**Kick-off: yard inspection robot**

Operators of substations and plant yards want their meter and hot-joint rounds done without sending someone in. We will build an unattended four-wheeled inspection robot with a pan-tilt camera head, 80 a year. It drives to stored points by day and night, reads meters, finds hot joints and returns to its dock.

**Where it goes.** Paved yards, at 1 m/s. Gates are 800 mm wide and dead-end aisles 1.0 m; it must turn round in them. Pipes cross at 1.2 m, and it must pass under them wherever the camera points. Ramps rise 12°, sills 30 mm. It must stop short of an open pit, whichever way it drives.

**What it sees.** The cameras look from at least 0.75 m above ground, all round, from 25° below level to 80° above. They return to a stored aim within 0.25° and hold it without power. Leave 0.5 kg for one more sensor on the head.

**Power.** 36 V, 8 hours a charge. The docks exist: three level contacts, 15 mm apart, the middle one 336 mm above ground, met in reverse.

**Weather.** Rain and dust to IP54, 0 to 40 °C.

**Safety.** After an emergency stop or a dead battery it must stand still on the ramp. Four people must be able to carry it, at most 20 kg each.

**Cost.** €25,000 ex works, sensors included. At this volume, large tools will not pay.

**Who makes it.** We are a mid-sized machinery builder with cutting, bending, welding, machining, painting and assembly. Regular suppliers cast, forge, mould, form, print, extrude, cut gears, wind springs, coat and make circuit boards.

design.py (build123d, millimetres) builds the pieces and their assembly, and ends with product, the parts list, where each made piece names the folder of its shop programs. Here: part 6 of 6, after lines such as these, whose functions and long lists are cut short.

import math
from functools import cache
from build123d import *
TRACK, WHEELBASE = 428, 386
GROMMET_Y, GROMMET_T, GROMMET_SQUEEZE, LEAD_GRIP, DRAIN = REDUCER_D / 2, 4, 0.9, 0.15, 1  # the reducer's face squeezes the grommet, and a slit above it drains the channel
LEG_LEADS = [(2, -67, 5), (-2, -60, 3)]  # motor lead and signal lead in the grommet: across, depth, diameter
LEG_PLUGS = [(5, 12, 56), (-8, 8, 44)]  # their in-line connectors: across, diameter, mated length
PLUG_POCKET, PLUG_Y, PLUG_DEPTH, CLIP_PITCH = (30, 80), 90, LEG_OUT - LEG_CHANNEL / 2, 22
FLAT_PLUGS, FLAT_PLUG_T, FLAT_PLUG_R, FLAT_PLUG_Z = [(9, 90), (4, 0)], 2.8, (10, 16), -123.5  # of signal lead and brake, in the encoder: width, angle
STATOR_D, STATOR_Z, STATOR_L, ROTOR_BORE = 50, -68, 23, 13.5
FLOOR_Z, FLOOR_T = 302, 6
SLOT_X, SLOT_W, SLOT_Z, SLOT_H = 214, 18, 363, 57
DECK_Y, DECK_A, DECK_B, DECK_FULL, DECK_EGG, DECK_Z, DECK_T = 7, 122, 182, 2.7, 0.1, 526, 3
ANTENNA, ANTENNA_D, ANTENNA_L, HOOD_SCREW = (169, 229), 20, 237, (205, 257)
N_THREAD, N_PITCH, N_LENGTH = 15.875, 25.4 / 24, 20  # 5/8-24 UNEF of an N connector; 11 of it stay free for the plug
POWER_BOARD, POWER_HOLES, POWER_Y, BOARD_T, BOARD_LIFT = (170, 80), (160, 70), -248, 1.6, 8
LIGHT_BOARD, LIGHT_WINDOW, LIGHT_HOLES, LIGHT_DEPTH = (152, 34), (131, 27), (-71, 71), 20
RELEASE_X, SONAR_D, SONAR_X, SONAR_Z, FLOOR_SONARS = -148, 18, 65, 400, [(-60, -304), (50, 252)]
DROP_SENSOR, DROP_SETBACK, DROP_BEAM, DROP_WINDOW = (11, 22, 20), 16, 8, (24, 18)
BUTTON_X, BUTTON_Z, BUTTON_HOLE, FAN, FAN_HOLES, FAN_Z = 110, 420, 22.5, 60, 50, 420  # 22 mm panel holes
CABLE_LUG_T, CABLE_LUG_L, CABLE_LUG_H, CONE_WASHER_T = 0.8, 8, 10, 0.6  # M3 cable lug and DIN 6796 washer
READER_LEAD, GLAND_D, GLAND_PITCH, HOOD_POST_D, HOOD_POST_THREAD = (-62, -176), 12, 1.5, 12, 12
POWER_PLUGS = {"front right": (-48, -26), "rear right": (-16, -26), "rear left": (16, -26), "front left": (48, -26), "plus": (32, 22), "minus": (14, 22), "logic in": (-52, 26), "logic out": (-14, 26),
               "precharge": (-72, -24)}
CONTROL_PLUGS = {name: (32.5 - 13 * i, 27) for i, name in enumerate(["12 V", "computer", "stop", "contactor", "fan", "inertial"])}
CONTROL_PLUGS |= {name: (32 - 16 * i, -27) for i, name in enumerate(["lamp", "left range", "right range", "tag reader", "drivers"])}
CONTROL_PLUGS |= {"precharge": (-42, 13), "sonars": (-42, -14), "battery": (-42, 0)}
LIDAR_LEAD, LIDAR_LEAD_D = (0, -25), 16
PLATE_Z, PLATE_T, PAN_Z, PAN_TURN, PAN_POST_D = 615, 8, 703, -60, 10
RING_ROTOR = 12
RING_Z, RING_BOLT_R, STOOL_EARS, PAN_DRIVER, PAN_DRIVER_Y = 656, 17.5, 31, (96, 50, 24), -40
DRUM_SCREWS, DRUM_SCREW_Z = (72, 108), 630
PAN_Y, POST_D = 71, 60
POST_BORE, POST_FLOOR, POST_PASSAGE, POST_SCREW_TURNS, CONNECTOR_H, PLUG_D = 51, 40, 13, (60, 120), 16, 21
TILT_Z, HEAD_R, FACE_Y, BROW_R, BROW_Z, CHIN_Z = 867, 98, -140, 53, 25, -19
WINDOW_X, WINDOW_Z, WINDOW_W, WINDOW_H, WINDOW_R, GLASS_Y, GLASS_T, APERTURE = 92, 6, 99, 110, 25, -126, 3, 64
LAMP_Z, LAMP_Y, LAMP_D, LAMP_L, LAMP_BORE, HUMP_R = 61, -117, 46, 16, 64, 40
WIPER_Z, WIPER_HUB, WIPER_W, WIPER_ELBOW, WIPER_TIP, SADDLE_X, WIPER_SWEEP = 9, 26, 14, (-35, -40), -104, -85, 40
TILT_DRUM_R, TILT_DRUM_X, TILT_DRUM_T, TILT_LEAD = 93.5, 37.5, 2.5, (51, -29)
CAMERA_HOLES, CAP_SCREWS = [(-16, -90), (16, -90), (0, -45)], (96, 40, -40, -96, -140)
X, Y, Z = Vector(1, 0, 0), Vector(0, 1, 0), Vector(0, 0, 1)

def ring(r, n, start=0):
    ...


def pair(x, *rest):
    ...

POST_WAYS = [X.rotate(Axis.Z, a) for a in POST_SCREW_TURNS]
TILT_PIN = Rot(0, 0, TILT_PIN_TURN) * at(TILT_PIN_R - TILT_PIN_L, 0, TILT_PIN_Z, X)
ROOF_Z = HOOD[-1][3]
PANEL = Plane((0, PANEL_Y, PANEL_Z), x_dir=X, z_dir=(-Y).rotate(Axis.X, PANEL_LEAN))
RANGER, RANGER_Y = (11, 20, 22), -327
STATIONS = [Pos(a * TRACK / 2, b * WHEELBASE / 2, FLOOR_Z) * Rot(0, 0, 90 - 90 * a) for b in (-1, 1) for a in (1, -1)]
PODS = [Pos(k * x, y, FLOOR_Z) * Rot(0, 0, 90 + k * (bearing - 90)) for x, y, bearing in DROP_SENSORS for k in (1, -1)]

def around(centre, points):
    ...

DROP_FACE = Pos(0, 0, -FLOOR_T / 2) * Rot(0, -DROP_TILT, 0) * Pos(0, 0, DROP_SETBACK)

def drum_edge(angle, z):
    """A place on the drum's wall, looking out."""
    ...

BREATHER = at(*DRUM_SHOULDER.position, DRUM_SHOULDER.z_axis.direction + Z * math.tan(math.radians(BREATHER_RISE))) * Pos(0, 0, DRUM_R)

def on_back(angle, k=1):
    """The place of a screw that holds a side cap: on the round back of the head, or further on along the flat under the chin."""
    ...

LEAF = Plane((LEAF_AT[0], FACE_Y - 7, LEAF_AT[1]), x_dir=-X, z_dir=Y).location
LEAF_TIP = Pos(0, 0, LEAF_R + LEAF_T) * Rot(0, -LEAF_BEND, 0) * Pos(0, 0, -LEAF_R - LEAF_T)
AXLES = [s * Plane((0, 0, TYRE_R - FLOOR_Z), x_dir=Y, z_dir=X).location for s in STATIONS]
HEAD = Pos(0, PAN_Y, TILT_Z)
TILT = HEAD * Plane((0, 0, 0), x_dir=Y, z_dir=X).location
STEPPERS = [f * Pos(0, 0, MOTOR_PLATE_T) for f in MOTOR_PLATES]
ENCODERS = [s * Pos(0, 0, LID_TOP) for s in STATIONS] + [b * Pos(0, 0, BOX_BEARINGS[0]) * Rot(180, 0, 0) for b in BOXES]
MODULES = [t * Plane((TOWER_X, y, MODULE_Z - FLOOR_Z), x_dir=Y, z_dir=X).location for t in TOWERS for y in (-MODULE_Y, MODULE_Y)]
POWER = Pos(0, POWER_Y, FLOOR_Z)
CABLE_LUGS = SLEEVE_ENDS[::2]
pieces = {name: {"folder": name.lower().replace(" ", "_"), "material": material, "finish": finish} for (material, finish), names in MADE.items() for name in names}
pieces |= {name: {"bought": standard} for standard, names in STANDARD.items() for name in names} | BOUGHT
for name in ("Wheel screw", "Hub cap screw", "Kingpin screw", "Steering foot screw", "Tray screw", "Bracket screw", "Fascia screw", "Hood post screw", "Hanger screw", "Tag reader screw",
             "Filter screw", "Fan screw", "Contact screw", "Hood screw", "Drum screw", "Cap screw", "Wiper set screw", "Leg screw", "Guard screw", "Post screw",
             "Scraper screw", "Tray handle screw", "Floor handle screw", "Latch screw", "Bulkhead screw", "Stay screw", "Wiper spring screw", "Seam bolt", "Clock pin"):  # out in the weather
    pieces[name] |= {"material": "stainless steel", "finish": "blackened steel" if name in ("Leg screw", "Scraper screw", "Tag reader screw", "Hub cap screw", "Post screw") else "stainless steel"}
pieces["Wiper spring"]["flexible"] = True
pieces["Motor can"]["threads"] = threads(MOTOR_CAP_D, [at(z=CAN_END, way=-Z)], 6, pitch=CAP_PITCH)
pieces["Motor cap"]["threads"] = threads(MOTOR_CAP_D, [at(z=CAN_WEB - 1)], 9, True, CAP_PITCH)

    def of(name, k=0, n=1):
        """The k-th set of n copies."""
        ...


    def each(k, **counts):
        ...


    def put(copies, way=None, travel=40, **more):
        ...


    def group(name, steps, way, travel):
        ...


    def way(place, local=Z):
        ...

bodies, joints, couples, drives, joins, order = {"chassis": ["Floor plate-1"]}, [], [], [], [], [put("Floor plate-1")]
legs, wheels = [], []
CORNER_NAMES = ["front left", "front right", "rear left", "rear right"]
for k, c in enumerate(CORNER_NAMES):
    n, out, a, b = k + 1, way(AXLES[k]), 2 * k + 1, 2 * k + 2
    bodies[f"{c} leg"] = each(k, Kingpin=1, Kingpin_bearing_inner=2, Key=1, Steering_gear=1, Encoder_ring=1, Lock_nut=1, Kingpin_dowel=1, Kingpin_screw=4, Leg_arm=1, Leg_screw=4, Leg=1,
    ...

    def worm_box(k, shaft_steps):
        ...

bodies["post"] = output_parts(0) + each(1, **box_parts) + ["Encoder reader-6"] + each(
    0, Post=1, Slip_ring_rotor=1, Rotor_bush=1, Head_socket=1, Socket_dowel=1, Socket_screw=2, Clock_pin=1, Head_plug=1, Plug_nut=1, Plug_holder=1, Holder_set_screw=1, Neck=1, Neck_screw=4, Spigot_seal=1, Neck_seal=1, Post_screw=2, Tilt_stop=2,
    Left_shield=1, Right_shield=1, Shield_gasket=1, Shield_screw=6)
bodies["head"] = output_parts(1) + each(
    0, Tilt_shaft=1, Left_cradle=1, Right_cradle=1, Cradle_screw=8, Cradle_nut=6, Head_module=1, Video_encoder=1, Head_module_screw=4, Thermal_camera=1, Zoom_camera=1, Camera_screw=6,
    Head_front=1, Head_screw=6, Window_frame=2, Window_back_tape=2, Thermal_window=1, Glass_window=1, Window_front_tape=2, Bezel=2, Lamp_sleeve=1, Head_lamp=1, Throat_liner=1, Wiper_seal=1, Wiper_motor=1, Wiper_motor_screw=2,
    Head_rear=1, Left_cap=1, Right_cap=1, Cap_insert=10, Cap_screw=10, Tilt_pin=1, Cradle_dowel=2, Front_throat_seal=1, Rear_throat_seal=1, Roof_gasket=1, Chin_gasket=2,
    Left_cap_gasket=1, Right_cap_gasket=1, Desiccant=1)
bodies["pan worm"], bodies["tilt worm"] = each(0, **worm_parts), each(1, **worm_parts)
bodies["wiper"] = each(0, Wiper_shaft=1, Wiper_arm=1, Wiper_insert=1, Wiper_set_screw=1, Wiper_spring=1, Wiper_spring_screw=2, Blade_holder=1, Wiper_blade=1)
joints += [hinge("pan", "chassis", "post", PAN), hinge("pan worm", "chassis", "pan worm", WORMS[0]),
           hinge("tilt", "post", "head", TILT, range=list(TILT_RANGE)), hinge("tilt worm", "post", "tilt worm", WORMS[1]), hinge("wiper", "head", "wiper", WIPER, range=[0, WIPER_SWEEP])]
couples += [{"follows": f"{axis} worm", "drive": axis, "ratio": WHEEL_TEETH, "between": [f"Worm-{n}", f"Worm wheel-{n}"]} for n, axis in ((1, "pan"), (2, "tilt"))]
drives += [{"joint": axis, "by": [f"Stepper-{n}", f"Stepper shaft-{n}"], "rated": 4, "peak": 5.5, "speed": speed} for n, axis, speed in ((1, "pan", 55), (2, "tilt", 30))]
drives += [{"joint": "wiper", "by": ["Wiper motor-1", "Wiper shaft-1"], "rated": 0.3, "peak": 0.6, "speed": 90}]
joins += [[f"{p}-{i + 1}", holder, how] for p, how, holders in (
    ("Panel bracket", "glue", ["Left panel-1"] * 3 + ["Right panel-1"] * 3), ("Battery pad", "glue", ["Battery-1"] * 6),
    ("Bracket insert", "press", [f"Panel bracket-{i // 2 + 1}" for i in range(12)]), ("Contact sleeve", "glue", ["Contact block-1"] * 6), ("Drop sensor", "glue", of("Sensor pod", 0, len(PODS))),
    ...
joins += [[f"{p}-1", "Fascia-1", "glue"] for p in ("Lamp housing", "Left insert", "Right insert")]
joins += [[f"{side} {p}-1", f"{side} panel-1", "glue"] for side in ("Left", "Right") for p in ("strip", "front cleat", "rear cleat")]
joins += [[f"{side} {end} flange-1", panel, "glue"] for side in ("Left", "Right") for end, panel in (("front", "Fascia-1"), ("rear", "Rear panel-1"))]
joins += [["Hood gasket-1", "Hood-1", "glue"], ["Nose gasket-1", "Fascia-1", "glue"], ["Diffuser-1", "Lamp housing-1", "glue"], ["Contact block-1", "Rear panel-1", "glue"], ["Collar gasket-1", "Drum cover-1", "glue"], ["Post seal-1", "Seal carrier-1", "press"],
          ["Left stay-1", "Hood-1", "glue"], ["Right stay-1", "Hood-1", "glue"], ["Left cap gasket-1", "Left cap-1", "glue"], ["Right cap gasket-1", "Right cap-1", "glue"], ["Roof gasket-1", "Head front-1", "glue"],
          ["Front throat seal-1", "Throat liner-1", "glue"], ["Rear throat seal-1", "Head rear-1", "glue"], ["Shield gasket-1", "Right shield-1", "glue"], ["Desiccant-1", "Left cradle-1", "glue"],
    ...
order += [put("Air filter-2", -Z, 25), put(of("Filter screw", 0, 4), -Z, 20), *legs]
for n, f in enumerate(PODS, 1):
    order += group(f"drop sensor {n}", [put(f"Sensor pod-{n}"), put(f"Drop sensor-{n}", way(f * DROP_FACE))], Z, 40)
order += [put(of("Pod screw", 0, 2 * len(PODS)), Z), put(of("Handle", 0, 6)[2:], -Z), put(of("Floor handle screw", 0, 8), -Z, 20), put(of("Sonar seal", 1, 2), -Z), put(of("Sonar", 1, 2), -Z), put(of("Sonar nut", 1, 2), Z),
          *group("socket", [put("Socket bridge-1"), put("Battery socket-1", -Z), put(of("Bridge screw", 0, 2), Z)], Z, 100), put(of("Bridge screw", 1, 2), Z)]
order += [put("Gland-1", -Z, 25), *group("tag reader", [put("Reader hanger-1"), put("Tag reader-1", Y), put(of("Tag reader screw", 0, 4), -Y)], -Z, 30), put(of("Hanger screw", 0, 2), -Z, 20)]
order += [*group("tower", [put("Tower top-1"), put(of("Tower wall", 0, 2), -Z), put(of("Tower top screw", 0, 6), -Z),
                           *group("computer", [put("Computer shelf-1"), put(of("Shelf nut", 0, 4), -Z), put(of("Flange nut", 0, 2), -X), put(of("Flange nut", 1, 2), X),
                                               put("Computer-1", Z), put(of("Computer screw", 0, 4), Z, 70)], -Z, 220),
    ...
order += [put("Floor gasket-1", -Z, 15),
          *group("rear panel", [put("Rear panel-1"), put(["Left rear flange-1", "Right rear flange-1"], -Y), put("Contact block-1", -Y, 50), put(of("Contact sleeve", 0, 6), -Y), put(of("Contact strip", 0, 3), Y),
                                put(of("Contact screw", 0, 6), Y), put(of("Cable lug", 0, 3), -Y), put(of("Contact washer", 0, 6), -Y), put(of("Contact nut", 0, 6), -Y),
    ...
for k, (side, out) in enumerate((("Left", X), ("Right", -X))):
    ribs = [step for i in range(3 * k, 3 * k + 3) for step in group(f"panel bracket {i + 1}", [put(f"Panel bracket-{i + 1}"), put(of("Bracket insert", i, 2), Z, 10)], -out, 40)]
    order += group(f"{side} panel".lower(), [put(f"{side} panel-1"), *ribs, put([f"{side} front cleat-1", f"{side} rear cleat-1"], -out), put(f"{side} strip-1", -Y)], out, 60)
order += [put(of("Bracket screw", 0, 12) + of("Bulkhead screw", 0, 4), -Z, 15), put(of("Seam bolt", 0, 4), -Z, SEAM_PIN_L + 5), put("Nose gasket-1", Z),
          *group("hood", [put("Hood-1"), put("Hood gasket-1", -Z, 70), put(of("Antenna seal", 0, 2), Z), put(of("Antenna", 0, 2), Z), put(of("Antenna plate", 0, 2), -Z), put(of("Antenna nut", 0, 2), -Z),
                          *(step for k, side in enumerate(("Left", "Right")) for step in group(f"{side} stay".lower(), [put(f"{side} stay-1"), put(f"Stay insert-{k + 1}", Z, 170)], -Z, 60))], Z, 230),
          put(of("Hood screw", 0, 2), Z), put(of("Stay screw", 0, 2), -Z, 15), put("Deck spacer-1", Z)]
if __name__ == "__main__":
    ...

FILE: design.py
    order += [*group("deck", [put("Deck plate-1"), put(["Lidar dowel-1", "Deck diamond pin-1"], Z), put("Lidar seal-1", Z), put(["Lidar-1", "Lidar window-1"], Z), put("Lidar screw-1", -Z), put("Lidar bush-1", -Z)], Z, 40),
              put(of("Mast bush", 0, 2), Z), put("Drum stand-1", Z, 90), put(of("Stand post", 0, 4) + of("Thin post", 0, 2), Z, 120), *(put(f"Drum insert-{i + 1}", way(drum_edge(a, 0))) for i, a in enumerate(DRUM_SCREWS)),
              *group("pan unit", [put("Drum plate-1"), put(of("Mast bush", 1, 2), Z), put("Slip ring stool-1", Z), put(of("Stool screw", 0, 2), Z), put(["Slip ring-1", "Slip ring rotor-1"], Z), put(of("Slip ring screw", 0, 3), Z), put("Rotor bush-1", Z),
                                  put("Stepper driver-1", Z), put(of("Stepper driver screw", 0, 2), Z), put(of("Pan post", 0, 3), Z),
                                  *group("pan box", worm_box(0, [*group("pan seal", [put("Seal carrier-1"), put("Post seal-1", Z)], Z, 30), put(of("Carrier screw", 0, 3), Z),
                                                                 *group("post", [put("Post-1"), put("Socket dowel-1", Z), put("Clock pin-1", Y)], Z, 90)]), Z, 50),
                                  put(of("Pan box screw", 0, 3), -Z, 90)], Z, 50),
              put(of("Stand screw", 0, 4), Z, 130), *group("drum cover", [put("Drum cover-1"), put("Collar gasket-1", -Z), put("Breather-1", way(BREATHER), 10)], Z, 230),
              *(put(f"Drum screw-{i + 1}", way(drum_edge(a, 0))) for i, a in enumerate(DRUM_SCREWS)), put("Head socket-1", Z, 50), put(of("Socket screw", 0, 2), Z)]
    head = [*worm_box(1, [put(of("Tilt stop", 0, 2), X), *group("tilt shaft", [put("Tilt shaft-1"), put("Tilt pin-1", way(TILT * TILT_PIN)), put("Cradle dowel-1", X), put("Cradle dowel-2", -X)], X, 90)]),
            *group("neck", [put("Neck-1"), put("Neck seal-1", -Z), put("Spigot seal-1", -Z)], -Z, 40), put(of("Neck screw", 0, 4), -Z, 90),
            *group("plug", [put("Plug holder-1"), put("Head plug-1", -Z), put("Plug nut-1", Z)], -Z, 40), put("Holder set screw-1", -Y, 15)]
    for k, (side, out, module_copy, camera_copy) in enumerate((("Left", X, "Head module-1", "Thermal camera-1"), ("Right", -X, "Video encoder-1", "Zoom camera-1"))):
        head += [*(group("right shield", [put("Right shield-1"), put("Shield gasket-1", X)], out, 60) if k else [put("Left shield-1", out, 60)]), put(of("Shield screw", k, 3), out),
                 *group(f"{side} cradle".lower(), [put(f"{side} cradle-1"), put(of("Cradle nut", k, 3), -out), put(module_copy, out), put(of("Head module screw", k, 2), out),
                                                   put(camera_copy, Z), put(of("Camera screw", k, 3), -Z)], out, 40), put(of("Cradle screw", k, 4), out)]
    head += [put("Desiccant-1", -Z)]
    head += [*group("face", [put("Head front-1"), put(of("Window frame", 0, 2) + ["Lamp sleeve-1"], -Y, 60), put(of("Window back tape", 0, 2), -Y),
                             put(["Thermal window-1", "Glass window-1", "Head lamp-1"], -Y, 60), put(of("Window front tape", 0, 2), -Y), put(of("Bezel", 0, 2), -Y),
                             put("Throat liner-1", path=[[0, 0, 25], [0, 160, 0]]), put("Front throat seal-1", Y, 160), put(["Roof gasket-1", *of("Chin gasket", 0, 2)], Y), put("Wiper seal-1", Y),
                             put(["Wiper motor-1", "Wiper shaft-1"], Y), put(of("Wiper motor screw", 0, 2), Y),
                             *group("wiper", [put("Wiper arm-1"), put("Wiper insert-1", -Z), put("Wiper spring-1", Y), put(of("Wiper spring screw", 0, 2), Y),
                                              put("Blade holder-1", way(LEAF * LEAF_TIP, X), 20), put("Wiper blade-1", Y)], -Y, 40), put("Wiper set screw-1", -Z, 20)], -Y, 180),
             put(of("Head screw", 0, 3), X), put(of("Head screw", 1, 3), -X), *group("back", [put("Head rear-1"), put("Rear throat seal-1", -Y, 110)], Y, 120)]
    for k, (side, sign) in enumerate((("Left", 1), ("Right", -1))):
        radial = [way(on_back(a, sign)) for a in CAP_SCREWS]
        head += [*group(f"{side} cap".lower(), [put(f"{side} cap-1"), put(f"{side} cap gasket-1", -X * sign), *(put(copy, w, 12) for copy, w in zip(of("Cap insert", k, len(radial)), radial))], X * sign, 50),
                 *(put(copy, w, 12) for copy, w in zip(of("Cap screw", k, len(radial)), radial))]
    order += [*group("head", head, Z, 40), *(put(f"Post screw-{i + 1}", w, 15) for i, w in enumerate(POST_WAYS))]
    order += [*group("battery", [put("Battery tray-1"), put(of("Handle", 0, 2), -Z), put(of("Tray handle screw", 0, 4), -Z, 20), put("Battery-1", Z), put(of("Battery pad", 0, 2), X), put(of("Battery pad", 1, 2), -X), put(of("Battery pad", 2, 2), Z),
                                 put("Battery clamp-1", -Y), put("Battery clamp-2", Y), put(of("Clamp screw", 0, 4), Z)], -Z, 145), put(of("Tray screw", 0, 6), -Z, 20),
              *(put(each(k, Latch_case=1, Latch_bolt=1), -Z, 30) for k in (0, 1)), put(of("Latch screw", 0, 4), -Z, 20)]
    order += wheels

    # ======== Cables
    def cable(d, *stations, finish="black rubber"):
        """From terminal to terminal over the corners given, each rounded to four diameters where there is room. A body's name holds for the points after it."""
        body, owners, points = "chassis", [], []
        for s in stations:
            if isinstance(s, str):
                body = s
            else:
                owners, points = [*owners, body], [*points, Vector(s)]
        runs = [b - a for a, b in zip(points, points[1:])]
        need = [0, *(4 * d * math.tan(math.radians(a.get_angle(b)) / 2) for a, b in zip(runs, runs[1:])), 0]
        room = [1, *(run.length / max(a + b, 0.01) for run, a, b in zip(runs, need, need[1:])), 1]
        through = []
        for i, (body, q) in enumerate(zip(owners, points)):
            for k, run in ((-1, runs[max(i - 1, 0)]), (1, runs[min(i, len(runs) - 1)])):
                spot = q + run.normalized() * k * need[i] * min(1, room[i], room[i + 1])
                if not through or math.dist(spot, through[-1][1]) > 0.5:
                    through.append([body, [round(v, 2) for v in spot], [round(v, 4) for v in run.normalized()]])
        return {"d": d, "finish": finish, "through": through}

    def spots(frame, *points):
        return [(frame * Pos(*q)).position for q in points]

    def plug(frame, place, rise):
        """Straight up from a socket on one of the boards."""
        return spots(frame, (*place, BOARD_LIFT + BOARD_T), (*place, BOARD_LIFT + BOARD_T + rise))

    power = lambda name, rise: plug(POWER, POWER_PLUGS[name], rise)
    control = lambda name, rise: plug(MODULES[3], CONTROL_PLUGS[name], rise)[::-1]
    RED, BLUE, GREY, YELLOW = "red plastic", "blue plastic", "grey plastic", "yellow plastic"
    cables = []
    for k, c in enumerate(CORNER_NAMES):
        sx, sy = (math.copysign(1, v) for v in tuple(STATIONS[k].position)[:2])
        near = lambda *points: [(sx * x, sy * y, z) for x, y, z in points]
        in_leg = lambda *points: spots(STATIONS[k], *((x, y, z - FLOOR_Z) for x, y, z in points))
        (a1, z1, _), (a2, z2, _) = LEG_LEADS
        (p1, p2), (q1, q2) = ([(x, PLUG_Y + end * length / 2, PLUG_DEPTH) for x, _, length in LEG_PLUGS] for end in (-1, 1))
        # Over the kingpin both leads lie in a loose coil of two turns, which opens and closes as the wheel steers
        coil = lambda lift: near(*((TRACK / 2 + x, WHEELBASE / 2 + y, z + lift) for i, (r, z) in enumerate([(11, 398), (24, 411), *((25, 416 + 2 * j) for j in range(12))]) for x, y in ring(r, 1, 90 - 60 * i)))
        cables += [
            cable(5, f"{c} leg", *spots(AXLES[k], (a1, 22, STATOR_Z), (a1, 30, z1), (a1, GROMMET_Y + 3, z1), Vector(p1) - Y * 4.5, p1)),
            cable(3, f"{c} leg", *spots(AXLES[k], (a2, FLAT_PLUG_R[1], FLAT_PLUG_Z), (a2, 28.5, FLAT_PLUG_Z), (a2, 28.5, z2), (a2, GROMMET_Y + 5, z2), Vector(p2) - Y * 5, p2)),
            cable(5, f"{c} leg", *spots(AXLES[k], q1), *in_leg((PLUG_DEPTH, 1, 269), (2, 2, 269)), *near((TRACK / 2 + 2, WHEELBASE / 2 - 2, 381)), "chassis", *coil(0), *near((210, 115, 441), (210, 115, 313))),
            cable(3, f"{c} leg", *spots(AXLES[k], q2), *in_leg((PLUG_DEPTH, -3, 254), (PLUG_DEPTH, -3, 269), (-2, -2.5, 269)), *near((TRACK / 2 - 2, WHEELBASE / 2 + 2, 377)), "chassis", *coil(-6), *near((190, 115, 436), (190, 115, 313))),
            *(cable(1.5, f"{c} leg", *spots(AXLES[k], (22, y, -110), (29, y, -110), (29, y, FLAT_PLUG_Z), (FLAT_PLUG_R[1], y, FLAT_PLUG_Z))) for y in (-1, 1)),
            cable(3, *near((242.5, 193, 359), (242.5, 193, 380), (225, 150, 380), (170, 115, 385), (170, 115, 313))),
            cable(5, *near((137, 193, 433), (116, 193, 433), (116, 160, 400), (150, 115, 400), (150, 115, 313))),
            cable(5, *power(c, 38 + 4 * sy), *[(sx * x, y, z) for x, y, z in ((121 - 3 * sy, -222 + 14 * sy, 349.6 + 4 * sy), (121 - 3 * sy, -130, 316), (121 - 3 * sy, -70 + 12 * sy, 316), (124 - 3 * sy, 6 * sy - 14, 356), (170, 17 * sy, 356), (170, 17 * sy, 313))], finish=RED)]
    cables += [
        # 36 V: 10 mm2 from the pack to the power board and to the logic fuse, 4 mm2 to each driver
        cable(6.5, (20, 168, 382), (48, 215, 382), (48, 215, 334.5), finish=RED),
        cable(6.5, (72, 215, 334.5), (72, 215, 410), (-69, 215, 410), (-69, 215, 364.5), finish=RED),
        cable(6.5, (-76, 215, 364.5), (-76, 215, 388), (-76, 258, 388), (-76, 258, 328.5), finish=RED),
        cable(4, (-96, 258, 328.5), (-96, 258, 348), (-106, 240, 385), (-105, 240, 420), (-105, 278, 420), finish=RED),
        cable(6.5, (-48, 215, 364.5), (-48, 215, 394), (-5, 205, 394), (5, 196, 324), (103, 196, 322), (103, -160, 322), (60, -190, 360), *power("plus", 48)[::-1], finish=RED),
        cable(6.5, (5, 168, 380), (5, 190, 380), (20, 188, 333), (95, 188, 331), (95, 120, 322), (95, -155, 322), (45, -180, 368), *power("minus", 56)[::-1]),
        cable(4, (-115, 278, 420), (-115, 235, 420), (-102, 190, 385), (-102, 150, 322), (-102, -170, 322), (-76, -198, 345), *power("logic in", 34)[::-1], finish=RED),
        cable(5, *power("logic out", 68), (99, -135, 379), (99, -110, 334), (99, -63, 334), (99, -63, 354), finish=RED),
        cable(5, (99, -23, 354), (99, -23, 334), (99, 53, 334), (99, 53, 354), finish=RED),
        *(cable(3, (-17, 168, 382 + 4 * k), (-17, 180, 382 + 4 * k), (-25, 190, 376 + 4 * k), (-25, 245, 376 + 4 * k), *spots(f, (CABLE_LUG_L, 0, 62), (CABLE_LUG_L, 0, CABLE_LUG_H))) for k, f in enumerate(CABLE_LUGS[::-1], -1)),
        # 24 V and 12 V
        cable(4, (99, -23, 430), (99, -23, 497), (99, 150, 497), (-30, 150, 490), (-47, 121, 490), (-47, 121, 660), (-64, 90, 660), (-62, 15, 660), (-28, 15, 632), (-28, -11, 632), finish=RED),
        cable(4, (99, 93, 430), (99, 93, 452), (99, 150, 452), (40, 150, 462), (40, 105, 462), finish=RED),
        cable(3, (99, 73, 430), (99, 73, 466), (99, 160, 480), (-99, 160, 480), (-99, 83, 466), (-99, 83, 430), finish=RED),
        cable(4, (99, 53, 430), (99, 53, 470), (112, -125, 470), (-104, -125, 470), (-125, -80, 450), *control("12 V", 28), finish=RED),
        # control
        cable(3, (-20, -75, 462), (-20, -115, 462), (-132, -115, 455), (-132, -60, 445), *control("computer", 34), finish=GREY),
        cable(3, (BUTTON_X, 278, BUTTON_Z), (BUTTON_X, 172, 432), (-128, 165, 440), (-128, 0, 440), *control("stop", 30), finish=GREY),
        cable(2.5, (BUTTON_X + 6, 278, BUTTON_Z), (BUTTON_X + 6, 235, 420), (108, 180, 452), (55, 160, 470), (55, 121, 486), (55, 121, 645), (86, 80, 645), (86, -40, 635), (35, -40, 635), finish=GREY),
        cable(3, (99, -43, 430), (99, -43, 446), (110, 0, 446), (110, 165, 446), (104, 240, 426), (BUTTON_X - 6, 278, 426), finish=RED),
        cable(3, (BUTTON_X, 278, BUTTON_Z - 6), (BUTTON_X, 240, 414), (110, 180, 370), (128, 120, 370), (128, 50, 370), (150, 20, 370), (150, 20, 313), finish=YELLOW),
        *(cable(3, (k * 150, 14, 313), (k * 150, 14, 340), (k * 150, -14, 340), (k * 150, -14, 313), finish=YELLOW) for k in (1, -1)),
        cable(3, (150, -20, 313), (150, -20, 345), (138, -45, 378), (120, -140, 428), (-120, -140, 428), (-168, -90, 384), (-150, -45, 378), (-150, -20, 345), (-150, -20, 313), finish=YELLOW),
        cable(3, (RELEASE_X, 298, BUTTON_Z), (RELEASE_X, 262, 410), (-108, 215, 372), (-128, 120, 372), (-128, 60, 372), (-150, 20, 366), (-150, 20, 313), finish=YELLOW),
        cable(3, *power("precharge", 40), (-112, -215, 400), (-150, -120, 410), *control("precharge", 56), finish=GREY),
        cable(3, (*FLOOR_SONARS[0], 330), (*FLOOR_SONARS[0], 342), (-75, -285, 362), (-108, -230, 372), (-135, -140, 392), (-158, -80, 388), *control("sonars", 62), finish=GREY),
        cable(3, *plug(MODULES[3], around(CONTROL_PLUGS["sonars"], [(0, 4)])[0], 50), (-140, 125, 392), (-104, 160, 400), (-95, 255, 400), (-SONAR_X, 262, SONAR_Z), (-SONAR_X, 288, SONAR_Z), finish=GREY),
        cable(3, (4 - SONAR_X, 288, SONAR_Z), (4 - SONAR_X, 270, SONAR_Z), (SONAR_X - 4, 270, SONAR_Z), (SONAR_X - 4, 288, SONAR_Z), finish=GREY),
        cable(3, (SONAR_X + 5, 288, SONAR_Z), (SONAR_X + 5, 268, SONAR_Z), (*FLOOR_SONARS[1], 385), (*FLOOR_SONARS[1], 330), finish=GREY),
        *(cable(3, *spots(f * DROP_FACE, (0, 0, DROP_SENSOR[2]), (0, 0, DROP_SENSOR[2] + 14)), *over, (x, y, over[-1][2]), (x, y, 330), finish=GREY) for f, (x, y), over in zip(
            PODS[:4], [q for sonar_at in FLOOR_SONARS for q in around(sonar_at, pair(5, 0))],
            ([(104, -236, 333), (92, -290, 346), (-30, -290, 346)], [(-104, -236, 333), (-92, -280, 346)], [(100, 236, 346)], [(-134, 229, 356), (-125, 280, 366), (10, 280, 366)]))),
        *(cable(3, *spots(side * DROP_FACE, (0, 0, DROP_SENSOR[2]), (0, 0, DROP_SENSOR[2] + 14)), *spots(side, (-42, 0, 64)), *spots(end, (-42, k * 6, 64)),
                *spots(end * DROP_FACE, (0, k * 6, DROP_SENSOR[2] + 14), (0, k * 6, DROP_SENSOR[2])), finish=GREY) for side, end, k in zip(PODS[4:], PODS, (1, -1, -1, 1))),
        cable(3, (-7, 168, 386), (-7, 186, 386), (-20, 186, 408), (-96, 172, 410), (-116, 130, 410), (-134, 30, 392), *control("battery", 36), finish=GREY),
        cable(3, (-60, 194, 340), (-60, 184, 340), (-90, 182, 360), (-122, 160, 400), (-134, 100, 433), (-134, 0, 433), *control("contactor", 36), finish=GREY),
        cable(3, (-30, 309, FAN_Z + 8), (-50, 309, FAN_Z + 8), (-60, 250, 448), (-140, 120, 448), (-140, -10, 448), *control("fan", 42), finish=GREY),
        cable(3, (0, 249, 313), (0, 232, 313), (12, 230, 400), (-15, 185, 420), (-122, 145, 426), (-122, 20, 426), *control("inertial", 24), finish=GREY),
        *(cable(1.5, *spots(PANEL.location, (0, k, -LIGHT_DEPTH), (0, k, -50)), (-112, -170, 385 + k), (-128, -110, 365 + k), *plug(MODULES[3], around(CONTROL_PLUGS["lamp"], [(k, 0)])[0], 30 + k)[::-1], finish=RED) for k in (-1, 1)),
        *(cable(3, (k * SLOT_X, RANGER_Y + RANGER[1], SLOT_Z), (k * SLOT_X, -288, SLOT_Z), (k * 165, -285, 375), (k * 110, -255, 385), (-108, -180, 392 - 4 * k), (-140 + 4 * k, -110, 380), *control(name, 42 - 4 * k), finish=GREY) for k, name in ((1, "left range"), (-1, "right range"))),
        cable(4, (0, -189, 225), (0, -165, 225), (*READER_LEAD, 240), (*READER_LEAD, 345), (-112, -158, 346), (-120, -120, 346), (-148, -80, 352), *control("tag reader", 50)),
        # CAN through the four drivers
        cable(4, (-210, 17, 313), (-210, 17, 365), *control("drivers", 70), finish=GREY),
        *(cable(4, (k * 190, 17, 313), (k * 190, 17, 352), (k * 190, -17, 352), (k * 190, -17, 313), finish=GREY) for k in (1, -1)),
        cable(4, (-210, -17, 313), (-210, -17, 356), (-190, -70, 440), (-130, -133, 445), (130, -133, 445), (190, -70, 440), (210, -17, 356), (210, -17, 313), finish=GREY),
        # Ethernet and antennas
        cable(5, (-40, 105, 462), (-40, 148, 462), (-99, 148, 455), (-99, 103, 455), (-99, 103, 430), finish=BLUE),
        cable(3, (-ANTENNA[0], ANTENNA[1], ROOF_Z - N_LENGTH), (-ANTENNA[0], ANTENNA[1], 450), (-120, 229, 455), (-110, 100, 475), (-99, 63, 470), (-99, 63, 430)),
        cable(3, (*ANTENNA, ROOF_Z - N_LENGTH), (*ANTENNA, 450), (120, 229, 455), (-106, 175, 487), (-106, 43, 480), (-99, 43, 455), (-99, 43, 430)),
        cable(5, (*LIDAR_LEAD, DECK_Z), (*LIDAR_LEAD, 504), (0, -98, 504), (0, -98, 462), (0, -75, 462), finish=BLUE),
        cable(5, (20, 105, 462), (20, 140, 462), (48, 140, 478), (48, 121, 500), (48, 121, 672), (0, 148, 672), (0, 148, 637), (0, PAN_Y + 11, 637), finish=BLUE),
        cable(3, (-20, 105, 462), (-20, 132, 462), (-54, 132, 475), (-54, 121, 495), (-54, 121, 650), (-58, 90, 650), (-56, 28, 650), (-14, 26, 640), (-14, 6, 632), (-14, -11, 632), finish=GREY),
        # in the drum
        cable(5, (0, -11, 632), (0, 15, 632), (0, 40, 637), (0, PAN_Y - 11, 637)),
        cable(3, (14, -11, 632), (14, 8, 632), (50, 8, 674), *spots(ENCODERS[4], (55, 0, 4.5), (34, 0, 4.5)), finish=GREY),
        cable(4, (28, -11, 632), (28, 12, 632), (66, 12, 645), *spots(STEPPERS[0], (-52, 0, 25), (-27, 0, 25))),
        # through the post, and in the head
        cable(7, "post", (0, PAN_Y, RING_Z + RING_ROTOR), (0, PAN_Y, PAN_Z + POST_FLOOR)),
        cable(4, "post", *spots(HEAD, (3.5, 2, -92), (3.5, 2, -74), (3.5, 48, -73), (0, 64, -40), (0, 64, 5))),
        cable(3, "post", *spots(HEAD, (-3.5, 2.5, -92), (-3.5, 2.5, -74), (-3.5, 48, -74), (-29.5, 54, -30), (-29.5, 54, 0), (-29.5, 34, 0)), finish=GREY),
        cable(5, "post", *spots(HEAD, (-0.5, -3, -92), (-0.5, -3, -71), (-0.5, 51, -71), (8, *TILT_LEAD), (40, *TILT_LEAD), (85, *TILT_LEAD), (100, 50, 30)), "head", *spots(HEAD, (90, 8, 50), (53, 8, 50), (53, -23, 50)), finish=BLUE),
        *(cable(3, "head", *spots(HEAD, (k * 92, -27, 15), (k * 92, -8, 15), (k * 53, -8, 22), (k * 53, -23, 22)), finish=BLUE) for k in (1, -1)),
        cable(3, "head", *spots(HEAD, (-53, -67, 22), (-53, -80, 22), (-53, -96, 24), (53, -96, 24), (53, -80, 22), (53, -67, 22)), finish=BLUE),
        *(cable(1.5, "head", *spots(HEAD, (12.5, -104, WIPER_Z + z), (30, -104, WIPER_Z + z), (36, -98, 20 + z), (60, -98, 20 + z), (53, -84, 36 + z), (53, -67, 36 + z))) for z in (-1, 1)),
        *(cable(1.5, "head", *spots(HEAD, (0, LAMP_Y + LAMP_L, LAMP_Z + z), (0, -90, LAMP_Z + z), (25 + z, -90, LAMP_Z + z), (33 + z, -95, 29 + z), (55 - z, -95, 29 + z), (53 - z, -82, 50), (53 - z, -67, 50))) for z in (-1, 1)),
    ]

    # Rails and what hangs on them
    #   36 V (38.4 V nominal), 41 A rated and 85 A peak: battery (60 A, 120 A for 10 s) - socket - 70 A fuse - contactor's input.
    #       Two charge strips go to the pack's charge poles, which are dead until the dock touches the third.
    #       The pack's BMS counts its charge over a shunt. Four signal poles bring that count, current, cell voltages and temperature (CAN) and its docked output to the control board.
    #   36 V drives, 34 A rated and 78 A peak: 100 A contactor - power board - a 20 A 58 V fuse and a cable to each of four servo drivers.
    #       Each driver feeds its wheel motor (6 A, 14.5 A peak) and steering motor (2.5 A, 5 A peak), and reads both encoders.
    #       A transistor on the power board first charges the bus from the logic rail, through a diode and 3.9 ohms: 11 A at most, and with the drivers idling at 15 W the bus reaches
    #       94 % of the pack (91 % when it is flat). The control board reads both over like dividers, closes the contactor at 90 %, and reads its auxiliary contact; after 0.1 s it gives up.
    #   36 V logic, 7 A: contactor's input - 10 mm2 link - 10 A fuse - main switch - power board - both converters. With the switch off the contactor has no coil supply.
    #   24 V, 5 A: converter - stepper driver (both steppers, 1.3 A each, and their encoders) - slip ring - head module, which feeds cameras, lamp and wiper at 12 V.
    #   24 V stop rail, 1.2 A: converter - second contact of the stop button - yellow cable to the four servo drivers, and the stepper driver's enable input.
    #       It holds the drivers' safe torque off inputs, and it is the only supply of the four brakes (24 V 0.25 A each).
    #   12 V, 8 A: converter - computer (which feeds the lidar), router, control board. The board feeds fan, front lamp, range sensors, sonars, drop sensors, tag reader and inertial unit.
    #   Drops: the two beams that run ahead of the leading wheels count, and one that comes back long, or not at all, stops the robot. To drive sideways, the legs swing toward the middle,
    #       out of the side beams. Each side sensor hangs on the end sensor of its corner, and that on a sonar in the floor. These two sonars back them up as it creeps.
    #   Stop: the first contact lies in series with the contactor's coil, the second opens the stop rail. The bridges block and the brakes fall in,
    #       whatever the bus or the software does; the worms hold pan and tilt. The computer stays on.
    #   Release: a hand pendant with its own 24 V cell and a hold-to-run button plugs into the rear socket. Two more cores of the yellow cable take it
    #       through a diode to each brake's coil, so that a dead robot can be pushed. Four bearers lift it by the four handles under the floor, 17 kg each.
    #   Energy: 78 W of electronics and 15 W of idle drives all the time, and 27 W of brakes and 32 W of traction for the half of a round that it rolls,
    #       are 123 W; nine tenths of the pack's 1152 Wh last 8.4 hours.
    steer = lambda *angles: {f"{c} steering": a for c, a in zip(CORNER_NAMES, angles)}
    product = {
        "name": "Four-wheeled inspection robot with pan-tilt camera head",
        "yearly": 80,
        "pieces": pieces, "bodies": bodies, "joins": joins, "joints": joints, "couples": couples, "drives": drives, "cables": cables, "order": order,
        "rolls": {"along": [0, -1, 0], "wheels": [[f"{c} wheel", f"Tyre-{k + 1}"] for k, c in enumerate(CORNER_NAMES)]},
        "tools": [{"on": "Head front-1", "at": [0, PAN_Y + GLASS_Y, TILT_Z + WINDOW_Z], "payload_kg": 0.5}],  # a further sensor on the head; the cameras are drawn
        "spec": {"grams": 65000, "volts": 36, "run_hours": 8},
        "show": [{"move": {"roll": 450}, "seconds": 1.2}, {"move": {**steer(-48, 48, 48, -48), "pan": 70, "tilt": -55}, "seconds": 1.3}, {"light": True, "seconds": 0.3},
                 {"move": {**steer(-90, 90, 90, -90), "pan": -120, "tilt": 22}, "seconds": 1.7}, {"move": {**steer(0, 0, 0, 0), "pan": 0, "tilt": 0, "wiper": WIPER_SWEEP}, "seconds": 1.2},
                 {"move": {"roll": 750, "wiper": 0}, "seconds": 0.9}],
    }
